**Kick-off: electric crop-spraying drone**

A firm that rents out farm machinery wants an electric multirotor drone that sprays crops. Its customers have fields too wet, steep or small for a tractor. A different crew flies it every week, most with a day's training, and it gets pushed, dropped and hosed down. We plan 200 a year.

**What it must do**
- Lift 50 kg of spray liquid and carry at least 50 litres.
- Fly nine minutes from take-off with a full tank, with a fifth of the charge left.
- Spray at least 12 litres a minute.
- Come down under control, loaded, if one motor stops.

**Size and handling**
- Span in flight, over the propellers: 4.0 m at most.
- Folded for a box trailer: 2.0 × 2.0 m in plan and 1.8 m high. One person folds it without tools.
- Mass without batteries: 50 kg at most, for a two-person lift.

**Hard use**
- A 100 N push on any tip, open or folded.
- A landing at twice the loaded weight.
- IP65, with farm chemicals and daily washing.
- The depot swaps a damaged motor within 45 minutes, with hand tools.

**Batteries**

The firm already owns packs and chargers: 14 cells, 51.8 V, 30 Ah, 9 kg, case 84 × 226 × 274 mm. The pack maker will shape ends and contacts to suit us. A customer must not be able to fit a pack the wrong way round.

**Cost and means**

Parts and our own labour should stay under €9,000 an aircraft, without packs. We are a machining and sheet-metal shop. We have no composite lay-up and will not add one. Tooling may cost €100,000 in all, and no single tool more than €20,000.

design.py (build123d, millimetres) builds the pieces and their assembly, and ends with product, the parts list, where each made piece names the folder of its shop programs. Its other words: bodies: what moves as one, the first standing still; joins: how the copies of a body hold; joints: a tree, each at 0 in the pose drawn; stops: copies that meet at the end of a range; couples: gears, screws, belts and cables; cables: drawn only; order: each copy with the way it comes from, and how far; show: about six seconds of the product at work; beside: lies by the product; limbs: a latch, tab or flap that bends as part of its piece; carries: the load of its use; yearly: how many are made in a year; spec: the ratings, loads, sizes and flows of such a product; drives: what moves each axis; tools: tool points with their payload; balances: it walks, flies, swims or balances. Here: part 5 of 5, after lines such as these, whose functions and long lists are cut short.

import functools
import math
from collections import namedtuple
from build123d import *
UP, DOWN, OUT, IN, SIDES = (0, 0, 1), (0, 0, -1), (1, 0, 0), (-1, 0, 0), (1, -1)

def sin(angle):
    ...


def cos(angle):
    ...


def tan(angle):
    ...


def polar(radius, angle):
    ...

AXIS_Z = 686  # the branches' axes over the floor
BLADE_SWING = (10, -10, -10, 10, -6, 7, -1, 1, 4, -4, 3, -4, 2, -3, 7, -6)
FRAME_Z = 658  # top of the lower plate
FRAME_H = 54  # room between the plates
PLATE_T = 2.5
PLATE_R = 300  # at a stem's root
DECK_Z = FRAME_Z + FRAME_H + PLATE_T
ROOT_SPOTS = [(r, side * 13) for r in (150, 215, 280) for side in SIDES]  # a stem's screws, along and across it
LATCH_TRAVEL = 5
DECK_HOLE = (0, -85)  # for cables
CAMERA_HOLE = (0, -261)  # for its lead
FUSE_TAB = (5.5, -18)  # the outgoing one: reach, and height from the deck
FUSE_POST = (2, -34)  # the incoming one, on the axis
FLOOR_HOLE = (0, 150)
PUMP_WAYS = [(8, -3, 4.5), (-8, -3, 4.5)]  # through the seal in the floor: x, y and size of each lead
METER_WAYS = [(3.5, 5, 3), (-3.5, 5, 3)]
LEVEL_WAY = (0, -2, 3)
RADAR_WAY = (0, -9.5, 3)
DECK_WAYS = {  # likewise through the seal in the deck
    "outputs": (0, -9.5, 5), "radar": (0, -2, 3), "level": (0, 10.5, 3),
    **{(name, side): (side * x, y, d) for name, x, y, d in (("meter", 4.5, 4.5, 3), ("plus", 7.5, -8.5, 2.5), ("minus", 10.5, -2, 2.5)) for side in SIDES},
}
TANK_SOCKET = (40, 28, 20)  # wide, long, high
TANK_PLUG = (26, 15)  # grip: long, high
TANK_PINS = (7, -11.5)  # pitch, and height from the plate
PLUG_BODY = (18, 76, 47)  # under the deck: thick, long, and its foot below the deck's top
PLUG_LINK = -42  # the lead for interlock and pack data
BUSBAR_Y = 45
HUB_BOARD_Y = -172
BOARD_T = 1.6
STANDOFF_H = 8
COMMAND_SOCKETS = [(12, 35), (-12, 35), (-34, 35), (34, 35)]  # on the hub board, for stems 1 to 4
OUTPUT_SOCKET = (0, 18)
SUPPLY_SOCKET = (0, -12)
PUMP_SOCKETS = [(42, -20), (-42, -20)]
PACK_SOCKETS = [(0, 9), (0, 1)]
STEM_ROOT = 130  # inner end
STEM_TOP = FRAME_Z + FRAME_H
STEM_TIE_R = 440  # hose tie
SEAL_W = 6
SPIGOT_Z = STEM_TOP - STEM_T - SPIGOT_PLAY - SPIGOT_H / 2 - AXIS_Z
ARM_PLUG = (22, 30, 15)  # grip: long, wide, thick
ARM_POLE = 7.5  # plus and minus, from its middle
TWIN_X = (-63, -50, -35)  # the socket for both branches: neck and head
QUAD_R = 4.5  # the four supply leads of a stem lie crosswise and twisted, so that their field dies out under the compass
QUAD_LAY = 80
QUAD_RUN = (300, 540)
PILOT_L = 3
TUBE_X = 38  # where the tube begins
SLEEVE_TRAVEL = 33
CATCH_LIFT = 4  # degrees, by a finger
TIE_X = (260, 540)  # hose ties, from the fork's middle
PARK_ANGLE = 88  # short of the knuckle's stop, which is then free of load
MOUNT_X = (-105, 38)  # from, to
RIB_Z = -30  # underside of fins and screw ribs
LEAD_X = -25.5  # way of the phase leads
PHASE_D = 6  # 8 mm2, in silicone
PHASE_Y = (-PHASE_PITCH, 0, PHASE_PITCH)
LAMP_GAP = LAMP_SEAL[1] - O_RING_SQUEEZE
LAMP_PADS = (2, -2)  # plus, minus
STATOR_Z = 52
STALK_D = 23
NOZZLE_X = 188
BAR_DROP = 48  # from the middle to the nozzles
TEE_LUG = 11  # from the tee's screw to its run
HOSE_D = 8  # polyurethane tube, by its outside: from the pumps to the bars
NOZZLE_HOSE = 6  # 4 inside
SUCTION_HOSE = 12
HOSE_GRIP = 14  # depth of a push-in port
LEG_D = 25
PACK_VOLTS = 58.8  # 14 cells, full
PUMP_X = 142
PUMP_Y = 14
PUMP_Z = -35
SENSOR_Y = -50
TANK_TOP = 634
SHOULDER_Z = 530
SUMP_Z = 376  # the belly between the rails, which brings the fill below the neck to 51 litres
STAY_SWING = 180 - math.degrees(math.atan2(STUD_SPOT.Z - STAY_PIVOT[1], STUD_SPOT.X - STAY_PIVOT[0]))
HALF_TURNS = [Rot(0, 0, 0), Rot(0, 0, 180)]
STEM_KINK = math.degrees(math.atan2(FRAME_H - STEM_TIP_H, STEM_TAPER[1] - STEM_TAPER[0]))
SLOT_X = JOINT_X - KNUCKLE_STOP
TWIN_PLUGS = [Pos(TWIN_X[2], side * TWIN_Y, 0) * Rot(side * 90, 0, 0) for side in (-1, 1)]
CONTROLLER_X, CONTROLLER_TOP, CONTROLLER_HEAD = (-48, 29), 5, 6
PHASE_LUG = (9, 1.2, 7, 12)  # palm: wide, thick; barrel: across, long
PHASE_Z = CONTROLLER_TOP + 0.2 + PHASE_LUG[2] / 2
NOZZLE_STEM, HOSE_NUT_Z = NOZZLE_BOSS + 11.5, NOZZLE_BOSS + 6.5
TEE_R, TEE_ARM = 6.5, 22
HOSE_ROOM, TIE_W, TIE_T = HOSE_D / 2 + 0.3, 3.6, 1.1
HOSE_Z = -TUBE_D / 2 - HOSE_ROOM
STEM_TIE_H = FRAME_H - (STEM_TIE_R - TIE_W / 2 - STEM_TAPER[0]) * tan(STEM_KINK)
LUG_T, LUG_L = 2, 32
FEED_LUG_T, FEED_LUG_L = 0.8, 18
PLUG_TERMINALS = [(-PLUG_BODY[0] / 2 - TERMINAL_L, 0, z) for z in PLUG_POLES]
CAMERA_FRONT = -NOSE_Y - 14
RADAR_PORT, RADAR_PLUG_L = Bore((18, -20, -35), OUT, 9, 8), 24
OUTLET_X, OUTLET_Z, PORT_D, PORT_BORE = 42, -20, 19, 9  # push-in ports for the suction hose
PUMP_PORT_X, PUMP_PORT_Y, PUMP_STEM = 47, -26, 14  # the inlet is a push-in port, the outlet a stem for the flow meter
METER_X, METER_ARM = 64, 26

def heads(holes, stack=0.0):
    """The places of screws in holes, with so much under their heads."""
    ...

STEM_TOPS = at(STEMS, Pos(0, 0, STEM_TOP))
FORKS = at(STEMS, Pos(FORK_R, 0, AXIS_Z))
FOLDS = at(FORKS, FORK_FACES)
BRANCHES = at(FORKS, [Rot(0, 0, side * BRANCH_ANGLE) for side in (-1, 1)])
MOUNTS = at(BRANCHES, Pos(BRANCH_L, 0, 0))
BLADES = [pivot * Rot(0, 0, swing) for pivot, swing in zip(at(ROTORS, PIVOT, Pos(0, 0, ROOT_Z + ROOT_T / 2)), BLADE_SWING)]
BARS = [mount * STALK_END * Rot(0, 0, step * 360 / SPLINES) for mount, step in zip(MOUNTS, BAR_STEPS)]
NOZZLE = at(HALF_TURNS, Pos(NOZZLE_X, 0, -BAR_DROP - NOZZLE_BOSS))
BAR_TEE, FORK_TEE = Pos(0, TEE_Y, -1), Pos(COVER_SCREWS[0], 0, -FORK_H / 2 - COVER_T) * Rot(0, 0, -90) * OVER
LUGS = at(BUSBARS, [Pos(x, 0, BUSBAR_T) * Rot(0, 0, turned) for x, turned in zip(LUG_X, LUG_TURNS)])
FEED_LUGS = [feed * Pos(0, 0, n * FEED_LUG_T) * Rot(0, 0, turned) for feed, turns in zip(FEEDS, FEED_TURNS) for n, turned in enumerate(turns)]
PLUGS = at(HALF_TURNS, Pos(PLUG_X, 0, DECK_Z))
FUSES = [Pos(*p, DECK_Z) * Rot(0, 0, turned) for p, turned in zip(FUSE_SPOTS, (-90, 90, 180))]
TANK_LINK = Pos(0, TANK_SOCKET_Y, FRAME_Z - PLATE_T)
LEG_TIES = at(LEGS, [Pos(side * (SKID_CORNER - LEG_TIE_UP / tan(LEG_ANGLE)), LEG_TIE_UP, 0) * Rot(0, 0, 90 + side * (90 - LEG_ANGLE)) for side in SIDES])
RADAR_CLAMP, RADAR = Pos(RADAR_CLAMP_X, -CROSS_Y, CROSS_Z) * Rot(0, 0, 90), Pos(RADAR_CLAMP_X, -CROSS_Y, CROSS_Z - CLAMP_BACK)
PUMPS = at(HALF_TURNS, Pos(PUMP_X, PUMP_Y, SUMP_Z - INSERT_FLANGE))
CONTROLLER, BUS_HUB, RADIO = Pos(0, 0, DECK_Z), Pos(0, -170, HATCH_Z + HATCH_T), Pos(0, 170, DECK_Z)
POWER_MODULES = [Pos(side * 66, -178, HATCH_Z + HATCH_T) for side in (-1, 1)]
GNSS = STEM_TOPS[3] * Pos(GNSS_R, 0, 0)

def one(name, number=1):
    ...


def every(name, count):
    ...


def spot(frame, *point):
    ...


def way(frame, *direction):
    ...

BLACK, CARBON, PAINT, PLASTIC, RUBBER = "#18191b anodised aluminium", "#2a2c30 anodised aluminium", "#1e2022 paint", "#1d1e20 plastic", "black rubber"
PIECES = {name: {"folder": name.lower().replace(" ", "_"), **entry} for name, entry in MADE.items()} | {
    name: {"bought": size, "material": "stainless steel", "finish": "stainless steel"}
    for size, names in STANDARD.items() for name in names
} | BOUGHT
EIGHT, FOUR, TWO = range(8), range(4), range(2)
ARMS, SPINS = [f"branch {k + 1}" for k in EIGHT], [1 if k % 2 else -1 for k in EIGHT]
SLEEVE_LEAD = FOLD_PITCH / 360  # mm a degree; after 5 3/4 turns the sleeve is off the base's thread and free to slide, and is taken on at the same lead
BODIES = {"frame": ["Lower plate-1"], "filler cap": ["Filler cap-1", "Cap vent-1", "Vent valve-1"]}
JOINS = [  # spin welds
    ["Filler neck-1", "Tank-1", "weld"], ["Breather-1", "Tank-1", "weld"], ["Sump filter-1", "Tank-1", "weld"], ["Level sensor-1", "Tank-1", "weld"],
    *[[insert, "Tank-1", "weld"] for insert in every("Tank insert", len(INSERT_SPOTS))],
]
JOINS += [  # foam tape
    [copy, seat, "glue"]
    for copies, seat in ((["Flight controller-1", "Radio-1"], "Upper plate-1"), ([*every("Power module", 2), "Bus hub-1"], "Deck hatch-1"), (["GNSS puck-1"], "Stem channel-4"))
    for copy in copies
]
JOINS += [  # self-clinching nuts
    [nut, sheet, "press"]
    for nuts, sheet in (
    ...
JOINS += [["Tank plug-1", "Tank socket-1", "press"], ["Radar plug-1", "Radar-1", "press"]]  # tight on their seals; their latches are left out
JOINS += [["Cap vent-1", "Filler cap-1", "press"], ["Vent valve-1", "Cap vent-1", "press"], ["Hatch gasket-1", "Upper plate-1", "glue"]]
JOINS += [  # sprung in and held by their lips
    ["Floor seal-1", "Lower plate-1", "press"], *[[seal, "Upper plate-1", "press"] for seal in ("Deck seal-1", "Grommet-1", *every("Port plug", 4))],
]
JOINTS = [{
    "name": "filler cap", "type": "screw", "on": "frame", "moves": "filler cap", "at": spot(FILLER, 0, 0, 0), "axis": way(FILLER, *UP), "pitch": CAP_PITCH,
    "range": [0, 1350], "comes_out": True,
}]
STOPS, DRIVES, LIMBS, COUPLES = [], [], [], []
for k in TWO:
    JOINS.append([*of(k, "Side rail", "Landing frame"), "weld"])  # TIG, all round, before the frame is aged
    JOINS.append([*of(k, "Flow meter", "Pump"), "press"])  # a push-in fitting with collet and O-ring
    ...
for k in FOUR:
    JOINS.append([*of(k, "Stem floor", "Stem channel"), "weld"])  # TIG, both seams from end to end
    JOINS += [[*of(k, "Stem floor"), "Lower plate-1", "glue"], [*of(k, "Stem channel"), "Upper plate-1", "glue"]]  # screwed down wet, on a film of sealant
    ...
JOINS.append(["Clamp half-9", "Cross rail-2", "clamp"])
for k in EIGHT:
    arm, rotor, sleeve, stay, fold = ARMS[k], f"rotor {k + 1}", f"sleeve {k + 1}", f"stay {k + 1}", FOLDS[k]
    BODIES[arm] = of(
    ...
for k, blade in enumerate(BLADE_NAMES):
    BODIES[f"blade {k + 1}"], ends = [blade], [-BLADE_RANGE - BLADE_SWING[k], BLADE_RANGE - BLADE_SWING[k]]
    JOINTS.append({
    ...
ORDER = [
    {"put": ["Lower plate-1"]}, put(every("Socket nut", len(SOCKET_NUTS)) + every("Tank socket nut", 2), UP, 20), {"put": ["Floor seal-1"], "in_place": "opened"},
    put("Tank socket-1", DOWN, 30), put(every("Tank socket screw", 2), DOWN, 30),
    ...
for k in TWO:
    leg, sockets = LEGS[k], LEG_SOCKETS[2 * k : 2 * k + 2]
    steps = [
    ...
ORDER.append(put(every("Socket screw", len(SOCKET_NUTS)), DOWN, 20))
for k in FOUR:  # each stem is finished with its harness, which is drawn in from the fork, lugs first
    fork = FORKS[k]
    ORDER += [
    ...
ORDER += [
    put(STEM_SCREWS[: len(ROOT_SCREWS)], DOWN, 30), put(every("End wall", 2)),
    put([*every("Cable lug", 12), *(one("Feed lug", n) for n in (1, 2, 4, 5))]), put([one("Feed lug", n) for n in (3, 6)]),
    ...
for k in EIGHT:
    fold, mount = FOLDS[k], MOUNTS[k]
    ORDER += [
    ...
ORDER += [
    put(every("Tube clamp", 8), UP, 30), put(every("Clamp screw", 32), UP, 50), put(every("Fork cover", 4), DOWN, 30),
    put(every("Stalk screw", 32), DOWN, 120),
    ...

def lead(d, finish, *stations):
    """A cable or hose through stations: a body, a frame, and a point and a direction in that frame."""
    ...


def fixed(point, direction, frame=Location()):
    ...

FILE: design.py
def twisted(angle):
    """One of a stem's four supply leads, through the twist; in the stem's coordinates."""
    steps, middle, climb = range(0, QUAD_RUN[1] - QUAD_RUN[0] + 1, QUAD_LAY // 4), AXIS_Z + SPIGOT_Z - STEM_TOP, 2 * math.pi * QUAD_R / QUAD_LAY
    turns = [(QUAD_RUN[0] + step, angle + 360 * step / QUAD_LAY, climb / (2 if step in (steps[0], steps[-1]) else 1)) for step in steps]
    return [((r, QUAD_R * cos(a), middle + QUAD_R * sin(a)), (1, *polar(slope, a + 90))) for r, a, slope in turns]


def along_the_branch(k, pole, in_fold):
    """From the branch's plug in the fork, through fold and tube, into the head of the motor controller."""
    (y, z), back = in_fold, (ARM_PLUG[0], pole * ARM_POLE, 0)
    return [
        fixed(back, OUT, FORKS[k // 2] * TWIN_PLUGS[k % 2]), fixed((-PILOT_L - 6, *tuple(Vector(0, y, z).rotate(Axis.X, SPINS[k] * 45))[1:]), OUT, FOLDS[k]),
        fixed((SLOT_X - 5, y, z), OUT, FOLDS[k]), (ARMS[k], FOLDS[k], (TUBE_X + 2, y, z), OUT),
        *[(ARMS[k], FOLDS[k], (TUBE_X + 60 * n, 1.5 * y + 10 * (-1) ** n, 1.5 * z), OUT) for n in range(1, 10)],
        (ARMS[k], MOUNTS[k], (CONTROLLER_X[0], 1.5 * y, 1.5 * z), OUT),
    ]


def pushed_in(body, frame, mouth, outward, leaving=True):
    """A hose's end in a push-in port."""
    heading = tuple(Vector(outward) * (1 if leaving else -1))
    return [(body, frame, tuple(Vector(mouth) - Vector(outward) * depth), heading) for depth in (HOSE_GRIP, 0)[:: 1 if leaving else -1]]


# Supply rails
# - 58.8 V (51.8 nominal), 315 A in hover, 730 A at full thrust: both packs in parallel, each through its own fuse and solid-state switch, its plug and 35 mm2 cables
#   to the busbars: plus in front, minus behind. On both plugs plus is the upper terminal.
# - A signal lead runs from each pack plug to the hub board. There the interlock lines are joined: the packs switch on, at a press of either button and after
#   precharging the bus, only when both are home and within 1 V of each other. Until then plugs and bus are dead, and a second press cuts everything.
# - The same leads carry the packs' CAN bus, which goes on in the output cable to the flight controller: charge, current, cell voltages and temperatures. Both power
#   modules measure the bus voltage too. The pilot is warned at 30 % or 55 C; the aircraft returns at 20 % and lands at 10 %, well before a pack's switch opens.
# - Busbars: two 8 mm2 pairs to each stem's twin socket; from there a plugged pair to each 120 A motor controller (39 A in hover, 91 A at full thrust), three 8 mm2
#   phase leads on screw terminals to its stator (61 and 115 A; sensorless, no brake), and 12 V, 60 mA to its lamp board.
# - Busbars to each of the two power modules, 1.5 A, from screws of its own and through a 3 A fuse of its own. Either module alone carries all of the avionics.
# - Power modules, 5 V 3 A: the flight controller's two ORed inputs, and from its ports the GNSS puck, both flow meters (pulses) and the level switch (contact).
# - Power modules, 12 V 5 A: the bus hub's two ORed inputs, and from it radar and radio with its fan; the camera has its supply and its video port on the radio.
# - Busbars to the hub board, 4 A, through the 15 A fuse; this feed serves only the pumps (built-in controllers, 2 A), each through a 5 A ceramic fuse that breaks
#   1,500 A at 150 V DC. Pumps, flow meters and level switch are plugged in at the tank's socket.
# - The flight controller's ten outputs go to the hub board, which passes them on bare tracks with a ground of their own to the eight motor controllers, and through
#   resistors to the two pumps. Disarming stops them; when the radio link is lost, the aircraft returns.
# The signal leads' small plugs and the braided sleeves are left out
# Liquid: belly, filter, two pumps, two flow meters, four fork tees, eight bar tees, sixteen nozzles. Tips of size 04 give 15 L/min at 1.1 bar; size 01 gives 3 L/min.
RED, CLEAR_HOSE = "red rubber", "#dedbd2 plastic"
BOARD, MID = Pos(0, HUB_BOARD_Y, FRAME_Z + STANDOFF_H), FRAME_Z + FRAME_H / 2
LUG_END, FEED_END, BACK, FRONT = (0, LUG_L, 6.5), (0, FEED_LUG_L, 3.2), (0, 1, 0), (0, -1, 0)
PACK_LUGS = ((6, 5), (11, 0))  # plus and minus, for each plug
STEM_LUGS = ((8, 4), (9, 1), (10, 2), (7, 3))  # plus and minus; each lug takes two leads of one stem
CABLES = [
    lead(11, colour, fixed(LUG_END, BACK, LUGS[lug]), fixed(terminal, (Plane(plug).to_local_coords(LUGS[lug].position) - terminal).multiply(-1), plug))
    for plug, lugs in zip(PLUGS, PACK_LUGS) for lug, colour, terminal in zip(lugs, (RED, RUBBER), PLUG_TERMINALS)
]
CABLES += [  # interlock and pack data, along the floor and under the plus bar
    lead(
        4, RUBBER, fixed((-PLUG_BODY[0] / 2, 0, PLUG_LINK), IN, plug), fixed((x * 110, 0, FRAME_Z + 5), (-x, 0, 0)), fixed((x * 30, 0, FRAME_Z + 5), (-x, 0, 0)),
        fixed((x * 5, -BUSBAR_Y + 15, FRAME_Z + 5), FRONT), fixed((x * 5, -75, FRAME_Z + 5), FRONT), fixed((x * 10, HUB_BOARD_Y + socket[1] + 18, MID + 6), (-0.3 * x, -1, 0)),
        fixed((*socket, BOARD_T), DOWN, BOARD),
    )
    for plug, socket, x in zip(PLUGS, PACK_SOCKETS, SIDES)
]

for k in EIGHT:
    arm, mount, bar, stem, side = ARMS[k], MOUNTS[k], BARS[k], k // 2, SPINS[k]
    x, y = math.copysign(1, mount.position.X), math.copysign(1, mount.position.Y)
    top, rows = STEM_TOPS[stem], sorted({r for r, _ in ROOT_SPOTS})
    twin = FORKS[stem] * Pos(TWIN_X[0], side * 7, SPIGOT_Z) * Rot(side * 90, 0, 0)
    # Supply pair. The lead from the far busbar enters the stem over the other; where the twist wants it below, the two pass between the spacers.
    for lug, colour, pole in zip(STEM_LUGS[stem], (RED, RUBBER), SIDES):
        far, angle = y * LUGS[lug].position.Y < 0, math.degrees(math.atan2(side * pole, side))
        (across, up), level = polar(QUAD_R, angle), -FRAME_H / 2
        over = [fixed((x * 72, y * 20, MID + 12), (0.1 * x, y, 0.1)), fixed((x * 78, y * 58, MID + 14), (0.25 * x, y, 0))] if far else []
        root = [(STEM_ROOT + 8, across, level + (9 if far else 2)), ((rows[0] + rows[1]) / 2, across * (1 if far or up < 0 else 3), level + 5), (rows[1], across, level + 5 + up)]
        CABLES += [
            lead(
                6, colour, fixed(LUG_END, BACK, LUGS[lug]), *over, *[fixed(p, OUT, top) for p in root], *[fixed(*station, top) for station in twisted(angle)],
                fixed((0, pole * 6, 0), OUT, twin),
            ),
            lead(6, colour, *along_the_branch(k, pole, (pole * 3.2, -2))),
        ]
    # Command lead, phase leads and lamp leads; the last have a loop, so that the lamp hangs aside while the terminals are screwed
    to_rear = [fixed((x * 16, -110, MID + 15), BACK), fixed((x * 22, -60, MID + 15), BACK), fixed((x * 40, 25, MID + 19), (0.6 * x, 1, 0))]
    to_front = [fixed((x * 41, -108, MID + 17), BACK), fixed((x * 43, -86, MID + 17), (0.2 * x, 1, 0)), fixed((x * 66, -70, MID + 19), (x, 0, 0))]
    beside = [(STEM_ROOT + 8, side * 4, -11), (rows[2], side * 4, -11), (QUAD_RUN[0] + 40, side * 12, -20), (QUAD_RUN[1], side * 12, -20)]
    CABLES += [
        lead(
            3, RUBBER, fixed((*COMMAND_SOCKETS[stem], BOARD_T), UP, BOARD), *(to_rear if y > 0 else to_front), *[fixed(p, OUT, top) for p in beside],
            fixed((0, 0, 0), OUT, twin),
        ),
        lead(3, RUBBER, *along_the_branch(k, 0, (0, 3.8))),
    ]
    CABLES += [
        lead(
            PHASE_D, RUBBER, (arm, mount, (LEAD_X, y, STATOR_Z - 5), DOWN),
            *[  # the outer two draw in, clear of the slot's edges
                (arm, mount, (LEAD_X + bend * (1 - cos(a)), part * y, PHASE_Z + bend * (1 - sin(a))), (sin(a), -slope * y, -cos(a)))
                for a, part, slope in ((0, 1, 0), (45, 0.87, 0.014), (90, 0.74, 0))
            ],
            (arm, mount, (CONTROLLER_X[1] - PHASE_LUG[3], y, PHASE_Z), OUT),
        )
        for y in PHASE_Y for bend in [3.1 * PHASE_D]
    ]
    CABLES += [
        lead(
            1.3, colour, (arm, mount, (CONTROLLER_X[1], y, -14), OUT), (arm, mount, (MOUNT_X[1] - 3, 4.5 * y, -12), (0, y, 1)),
            (arm, mount, (MOUNT_X[1] - 3, 7.5 * y, 2), UP), (arm, mount, (MOUNT_X[1] - 2.5, 4.2 * y, 12), (0, -y, 0)), (arm, mount, (MOUNT_X[1] - 3.3, y, 5), DOWN),
            (arm, mount, (MOUNT_X[1] + LAMP_GAP, y, 0), OUT),
        )
        for y, colour in zip(LAMP_PADS, (RED, RUBBER))
    ]
    # Hoses: from the fork in a loop past the fold, under the branch, down the stalk, and on to both nozzles
    tee, branch, inlet = FORKS[stem] * FORK_TEE, BRANCHES[k], mount.inverse() * bar * BAR_TEE
    x, y, _ = spot(inlet, 0, TEE_LUG, 0)
    beside = math.copysign(max(abs(y), STALK_D / 2 + HOSE_D), y)
    down_the_stalk = [
        (arm, mount, (MOUNT_X[0] - 5, beside / 3, RIB_Z - HOSE_D), (1, beside / 100, -0.25)), (arm, mount, ((x + MOUNT_X[0]) / 2 + 12, beside, RIB_Z - 30), (1, 0, -0.9)),
        *pushed_in(arm, bar * BAR_TEE, (0, TEE_LUG, TEE_R + TEE_ARM), UP, False),
    ]
    CABLES.append(
        lead(
            HOSE_D, CLEAR_HOSE, *pushed_in("frame", tee, (-side * TEE_ARM, TEE_LUG, TEE_R), (-side, 0, 0)), fixed((-25, side * 72, -52), (1, side * 0.5, -0.2), FORKS[stem]),
            (arm, branch, (150, side * 12, -58), (1, -side * 0.15, 0.15)), *[(arm, branch, (x, 0, HOSE_Z), OUT) for x in (TIE_X[0] - 20, TIE_X[1] + 20)], *down_the_stalk,
        )
    )
    CABLES += [
        lead(
            NOZZLE_HOSE, CLEAR_HOSE, *pushed_in(arm, bar * BAR_TEE, (end * TEE_ARM, TEE_LUG, TEE_R), (end, 0, 0)), (arm, bar, (end * 110, 12, -5), (end, -0.2, -0.1)),
            (arm, bar, (end * (NOZZLE_X - 22), 1, 39 - BAR_DROP), (end, 0, 0)), *[(arm, bar * nozzle, (0, 0, NOZZLE_STEM + z), DOWN) for z in (6.5, 1)],
        )
        for end, nozzle in zip(SIDES, NOZZLE)
    ]
# Hoses from the sump to each pump, and from its flow meter up a leg and under a stem to two forks
for k in TWO:
    pump, half = PUMPS[k], HALF_TURNS[k]
    outlet = Vector(OUTLET_X, 0, SUMP_Z + OUTLET_Z)
    run = (PUMPS[0] * Pos(-PUMP_PORT_X, PUMP_PORT_Y, PUMP_Z)).position - outlet
    CABLES.append(
        lead(
            SUCTION_HOSE, CLEAR_HOSE, *pushed_in("frame", half, outlet, OUT), fixed(outlet + run / 2, (run.X / 2.3, run.Y, run.Z), half),
            *pushed_in("frame", pump, (-PUMP_PORT_X, PUMP_PORT_Y, PUMP_Z), IN, False),
        )
    )
    for end in SIDES:
        stem, tie = (0, 3, 2, 1)[2 * k + (end < 0)], LEG_TIES[2 - 2 * k + (end > 0)]
        CABLES.append(
            lead(
                HOSE_D, CLEAR_HOSE, *pushed_in("frame", pump, (METER_X, PUMP_PORT_Y + end * METER_ARM, PUMP_Z), (0, end, 0)), fixed((240, end * 125, 366), (0.25, end, 0.6), half),
                fixed((260, end * 185, 450), (0, 0.3 * end, 1), half), fixed((226, end * 272, 515), (-1, end * 0.9, 0.8), half),
                fixed((0, 0, -LEG_D / 2 - HOSE_ROOM), OUT, tie), fixed((222, end * 256, 634), (1, 0, 0.6), half),
                *[fixed((STEM_TIE_R + x, 0, min(x, 0) * tan(STEM_KINK) - STEM_TIE_H - HOSE_ROOM), (1, 0, tan(STEM_KINK)), STEM_TOPS[stem]) for x in (-10, 10)],
                *pushed_in("frame", FORKS[stem] * FORK_TEE, (0, TEE_LUG + TEE_ARM, TEE_R), BACK, False),
            )
        )


def through_the_floor(lead_way):
    x, y, _ = lead_way
    return [fixed((FLOOR_HOLE[0] + x, FLOOR_HOLE[1] + y, z), DOWN) for z in (FRAME_Z + 6, FRAME_Z - PLATE_T - 2)]


def to_the_tank_socket(lead_way, pin):
    """From under the deck through the floor's seal, and over the tank to the socket."""
    return [
        *through_the_floor(lead_way), fixed((lead_way[0], FLOOR_HOLE[1] + lead_way[1] + 17, TANK_TOP + 4), BACK),
        fixed((pin * TANK_PINS[0], -TANK_SOCKET[1] / 2, TANK_PINS[1]), BACK, TANK_LINK),
    ]


def down_the_tank(pin, x):
    """From the tank's plug down its back to its underside."""
    return [
        fixed((pin * TANK_PINS[0], TANK_SOCKET[1] / 2 + TANK_PLUG[0], TANK_PINS[1]), BACK, TANK_LINK), fixed((pin * TANK_PINS[0] * 1.5, 332, TANK_TOP - 14), DOWN),
        fixed((x, 322, 500), DOWN), fixed((x, 322, 400), DOWN), fixed((x, 290, 362), FRONT),
    ]


def through_the_deck(name, heading=DOWN):
    x, y, _ = DECK_WAYS[name]
    return [fixed((DECK_HOLE[0] + x, DECK_HOLE[1] + y, z), heading) for z in (DECK_Z + 2, STEM_TOP - 2)[:: -heading[2]]]


def port(case, socket, heading, out=True):
    """A lead's end in a socket of an avionics case, which faces BACK or FRONT. The left and the right power module are -1 and 1."""
    frame, depth = {"controller": (CONTROLLER, 22), -1: (POWER_MODULES[0], 25), 1: (POWER_MODULES[1], 25), "hub": (BUS_HUB, 26), "radio": (RADIO, 31)}[case]
    return fixed((12 * socket, heading[1] * depth, 11), heading if out else (0, -heading[1], 0), frame)


def to_the_fuse(d, lug, fuse):
    way_in = (Vector(fuse.position.X - lug.position.X, fuse.position.Y - lug.position.Y)).normalized()
    return lead(d, RED, fixed(FEED_END, BACK, lug), fixed(tuple(fuse.position + (0, 0, FUSE_POST[1]) - way_in * FUSE_POST[0]), tuple(way_in)))


# Each power module's supply and its two outputs
FUSE_OUT = (0, *FUSE_TAB)
for x, fuse, plus, minus in zip((-1, 1), FUSES, FEED_LUGS[3:], (FEED_LUGS[1], FEED_LUGS[0])):
    CABLES += [
        to_the_fuse(2.5, plus, fuse),
        lead(
            2.5, RED, fixed(FUSE_OUT, BACK, fuse), *through_the_deck(("plus", x), UP), fixed((x * 20, -104, DECK_Z + 20), (x, -1, 0)),
            port(x, -x * 1.12, BACK, False),
        ),
        lead(
            2.5, RUBBER, fixed(FEED_END, BACK, minus), fixed((x * 22, 0, MID + 4), (-0.2 * x, -1, 0)), fixed((x * 11, -68, MID + 8), FRONT),
            *through_the_deck(("minus", x), UP), fixed((x * 24, -98, DECK_Z + 22), (x, -1, 0)), port(x, -x * 0.88, BACK, False),
        ),
        lead(4, RUBBER, port(x, x, BACK), fixed((x * 56, -100, DECK_Z + 19), (-0.8 * x, 1, 0)), port("controller", x * 2.5, FRONT, False)),
        lead(4, RUBBER, port(x, 0, FRONT), fixed((x * 45, -222, DECK_Z + 13), (-x, 0, 0)), port("hub", x * 2, FRONT, False)),
    ]
# The hub board's supply, and the leads of pumps and flow meters
CABLES.append(to_the_fuse(4, FEED_LUGS[5], FUSES[2]))
for k in TWO:
    x = SIDES[k]
    source = (
        [fixed(FUSE_OUT, BACK, FUSES[2]), fixed((47, -118, MID + 10), (-0.6, -1, 0))],
        [fixed(FEED_END, BACK, FEED_LUGS[2]), fixed((-32, -45, MID + 11), (0.2, -1, 0)), fixed((-17, -94, MID + 3), FRONT)],
    )[k]
    CABLES += [
        lead(4, (RED, RUBBER)[k], *source, fixed((x * 22, -156, MID + 18), (-0.4 * x, -1, 0)), fixed((SUPPLY_SOCKET[0] + x * 3.6, SUPPLY_SOCKET[1], BOARD_T), DOWN, BOARD)),
        lead(
            4.5, RUBBER, fixed((*PUMP_SOCKETS[k], BOARD_T), UP, BOARD), fixed((x * 42, -160, MID + 20), BACK), fixed((x * 41, -94, MID + 10), BACK),
            fixed((x * 22, 0, MID + 21), BACK), fixed((x * 8, 120, MID + 10), BACK), *to_the_tank_socket(PUMP_WAYS[k], x * 2),
        ),
        lead(
            4.5, RUBBER, *down_the_tank(x * 2, x * 50), fixed((x * 76, 140, 318), FRONT), fixed((x * 76, x * (PUMP_Y + 20) + 30, 322), FRONT),
            fixed((-30, 20, PUMP_Z), OUT, PUMPS[k]),
        ),
        lead(
            3, RUBBER, port("controller", x / 2, FRONT), fixed((x * 4.5, -66, DECK_Z + 14), FRONT), *through_the_deck(("meter", x)), fixed((x * 4, -65, MID + 11), BACK),
            fixed((x * 3.5, 128, MID + 10), BACK), *to_the_tank_socket(METER_WAYS[k], x),
        ),
        lead(
            3, RUBBER, *down_the_tank(x, x * 35), fixed((x * 160, 160, 305), (x * 0.5, -1, 0)), fixed((x * (PUMP_X + METER_X), 50, 298), FRONT),
            fixed((METER_X, PUMP_PORT_Y, PUMP_Z - 14), UP, PUMPS[k]),
        ),
    ]
# Level switch, radar, camera, GNSS puck; outputs and pack data; the links between the avionics
CABLES += [
    lead(
        3, RUBBER, port("controller", -1.5, FRONT), fixed((-3, -60, DECK_Z + 19), (0.3, -1, 0)), *through_the_deck("level"), fixed((0, -60, MID + 11), BACK),
        fixed((0, 125, MID + 16), BACK), *to_the_tank_socket(LEVEL_WAY, 0),
    ),
    lead(3, RUBBER, *down_the_tank(0, 10), fixed((20, 100, 335), FRONT), fixed((4, -20, 325), FRONT), fixed((0, SENSOR_Y, SUMP_Z - 12), UP)),
    lead(
        3, RUBBER, port("hub", -1, BACK), fixed((-5, -101, DECK_Z + 18), (0.3, 1, 0)), *through_the_deck("radar"), fixed((0, -69, MID + 5), BACK),
        fixed((0, 118, MID + 2), BACK), *through_the_floor(RADAR_WAY), fixed((-8, 122, TANK_TOP + 4), (-0.6, -1, 0)), fixed((-100, 40, TANK_TOP + 7), FRONT),
        fixed((-88, -200, TANK_TOP + 6), FRONT), fixed((-100, -274, 610), (-0.2, -0.5, -1)), fixed((-135, -318, 500), DOWN), fixed((-135, -322, 410), DOWN),
        fixed((-100, -335, 350), OUT), fixed((0, 0, RADAR_PLUG_L), DOWN, RADAR * heads([RADAR_PORT])[0]),
    ),
    lead(
        3, RUBBER, fixed((0, CAMERA_FRONT + 48, FRAME_Z + 28), BACK), *[fixed((0, CAMERA_HOLE[1] + 9, z), UP) for z in (FRAME_Z + 40, DECK_Z + 2)],
        fixed((-2, CAMERA_HOLE[1] + 30, DECK_Z + 25), (0, 1, 0.15)), fixed((-20, -120, DECK_Z + 32), BACK), fixed((-20, 40, DECK_Z + 28), BACK), port("radio", -1, FRONT, False),
    ),
    lead(
        3, RUBBER, port("controller", 2.5, BACK), fixed((52, 42, DECK_Z + 8), OUT), fixed((74, 10, DECK_Z + 5), FRONT), fixed((ROOT_SPOTS[0][0], 0, 6), OUT, STEM_TOPS[3]),
        fixed((250, 0, 10), OUT, STEM_TOPS[3]), fixed((PLATE_R + 3, 0, SEAL_W + 3), (1, 0, -0.2), STEM_TOPS[3]), fixed((PLATE_R + 24, 0, 2.4), OUT, STEM_TOPS[3]),
        fixed((-100, 0, 5), OUT, GNSS),
    ),
    lead(
        5, RUBBER, fixed((*OUTPUT_SOCKET, BOARD_T), UP, BOARD), fixed((0, -132, MID + 3), BACK), fixed((0, -114, MID + 5), (0, 1, 0.1)), *through_the_deck("outputs", UP),
        fixed((8, -74, DECK_Z + 24), (0.4, 1, 0)), port("controller", 1.5, FRONT, False),
    ),
    lead(
        4, RUBBER, port("hub", -2, BACK), fixed((-30, -90, DECK_Z + 28), (-0.3, 1, 0)), fixed((-60, 28, DECK_Z + 14), BACK), fixed((-45, 43, DECK_Z + 12), OUT),
        port("controller", -2.5, BACK, False),
    ),
    lead(4, RUBBER, port("hub", 2, BACK), fixed((22, -95, DECK_Z + 28), BACK), fixed((22, 40, DECK_Z + 28), BACK), port("radio", 1, FRONT, False)),
    lead(4, RUBBER, port("controller", 0.5, BACK), port("radio", 0, FRONT, False)),
]


def rotors(turns):
    return {f"rotor {k + 1}": SPINS[k] * 360 * turns for k in EIGHT}


def sleeves(back):
    return {f"sleeve {k + 1}.turn": back / SLEEVE_LEAD for k in EIGHT}


FULL_THRUST = 255  # newtons a rotor, at 3,800 rpm and 10 N m; hover takes 145 at 2,880 rpm and 5.75 N m
FOLD_BLADES = {f"blade {k + 1}": math.copysign(80, -way(MOUNTS[k // 2].inverse() * BLADES[k], *BACK)[0]) - BLADE_SWING[k] for k in range(16)}
product = {
    "name": "Eight-rotor crop-spraying drone, 52 L",
    "yearly": 200,
    "pieces": PIECES,
    "bodies": BODIES,
    "joins": JOINS,
    "joints": JOINTS,
    "stops": STOPS,
    "couples": COUPLES,
    "limbs": LIMBS,
    "drives": DRIVES,
    "cables": CABLES,
    "order": ORDER,
    "balances": True,  # it flies
    "beside": every("Battery pack", 2),  # taken out; for flight each slides down its guides onto its plug
    "tools": [{"on": "Tank-1", "at": [0, 0, SHOULDER_Z], "payload_kg": 50}],
    "carries": [{"on": ["Tank-1"], "newtons": 510}],
    "show": [
        {"move": rotors(5) | {"pump 1": 1440, "pump 2": 1440}, "seconds": 3.2, "steady": True},
        {"move": {f"catch {k + 1}": CATCH_LIFT for k in EIGHT} | {f"latch {k + 1}": LATCH_TRAVEL for k in TWO}, "seconds": 0.2},
        {"move": FOLD_BLADES | sleeves(SLEEVE_TRAVEL), "seconds": 1.3},
        {"move": {f"fold {k + 1}": PARK_ANGLE for k in EIGHT}, "seconds": 1.3},
        {"move": {f"stay {k + 1}": STAY_SWING for k in EIGHT}, "seconds": 0.5},
    ],
    "spec": {
        "grams": 41700,
        "volts": PACK_VOLTS,
        "watts": 15700,
        "run_hours": 0.15,
        "ip": 65,  # the power bay is sealed, and so is each unit outside it
        "size": [None, None, 850],
        "loads": [{"on": one("Prop hub", k), "newtons": FULL_THRUST, "way": list(UP)} for k in (1, 2, 5, 6)],
    },
}
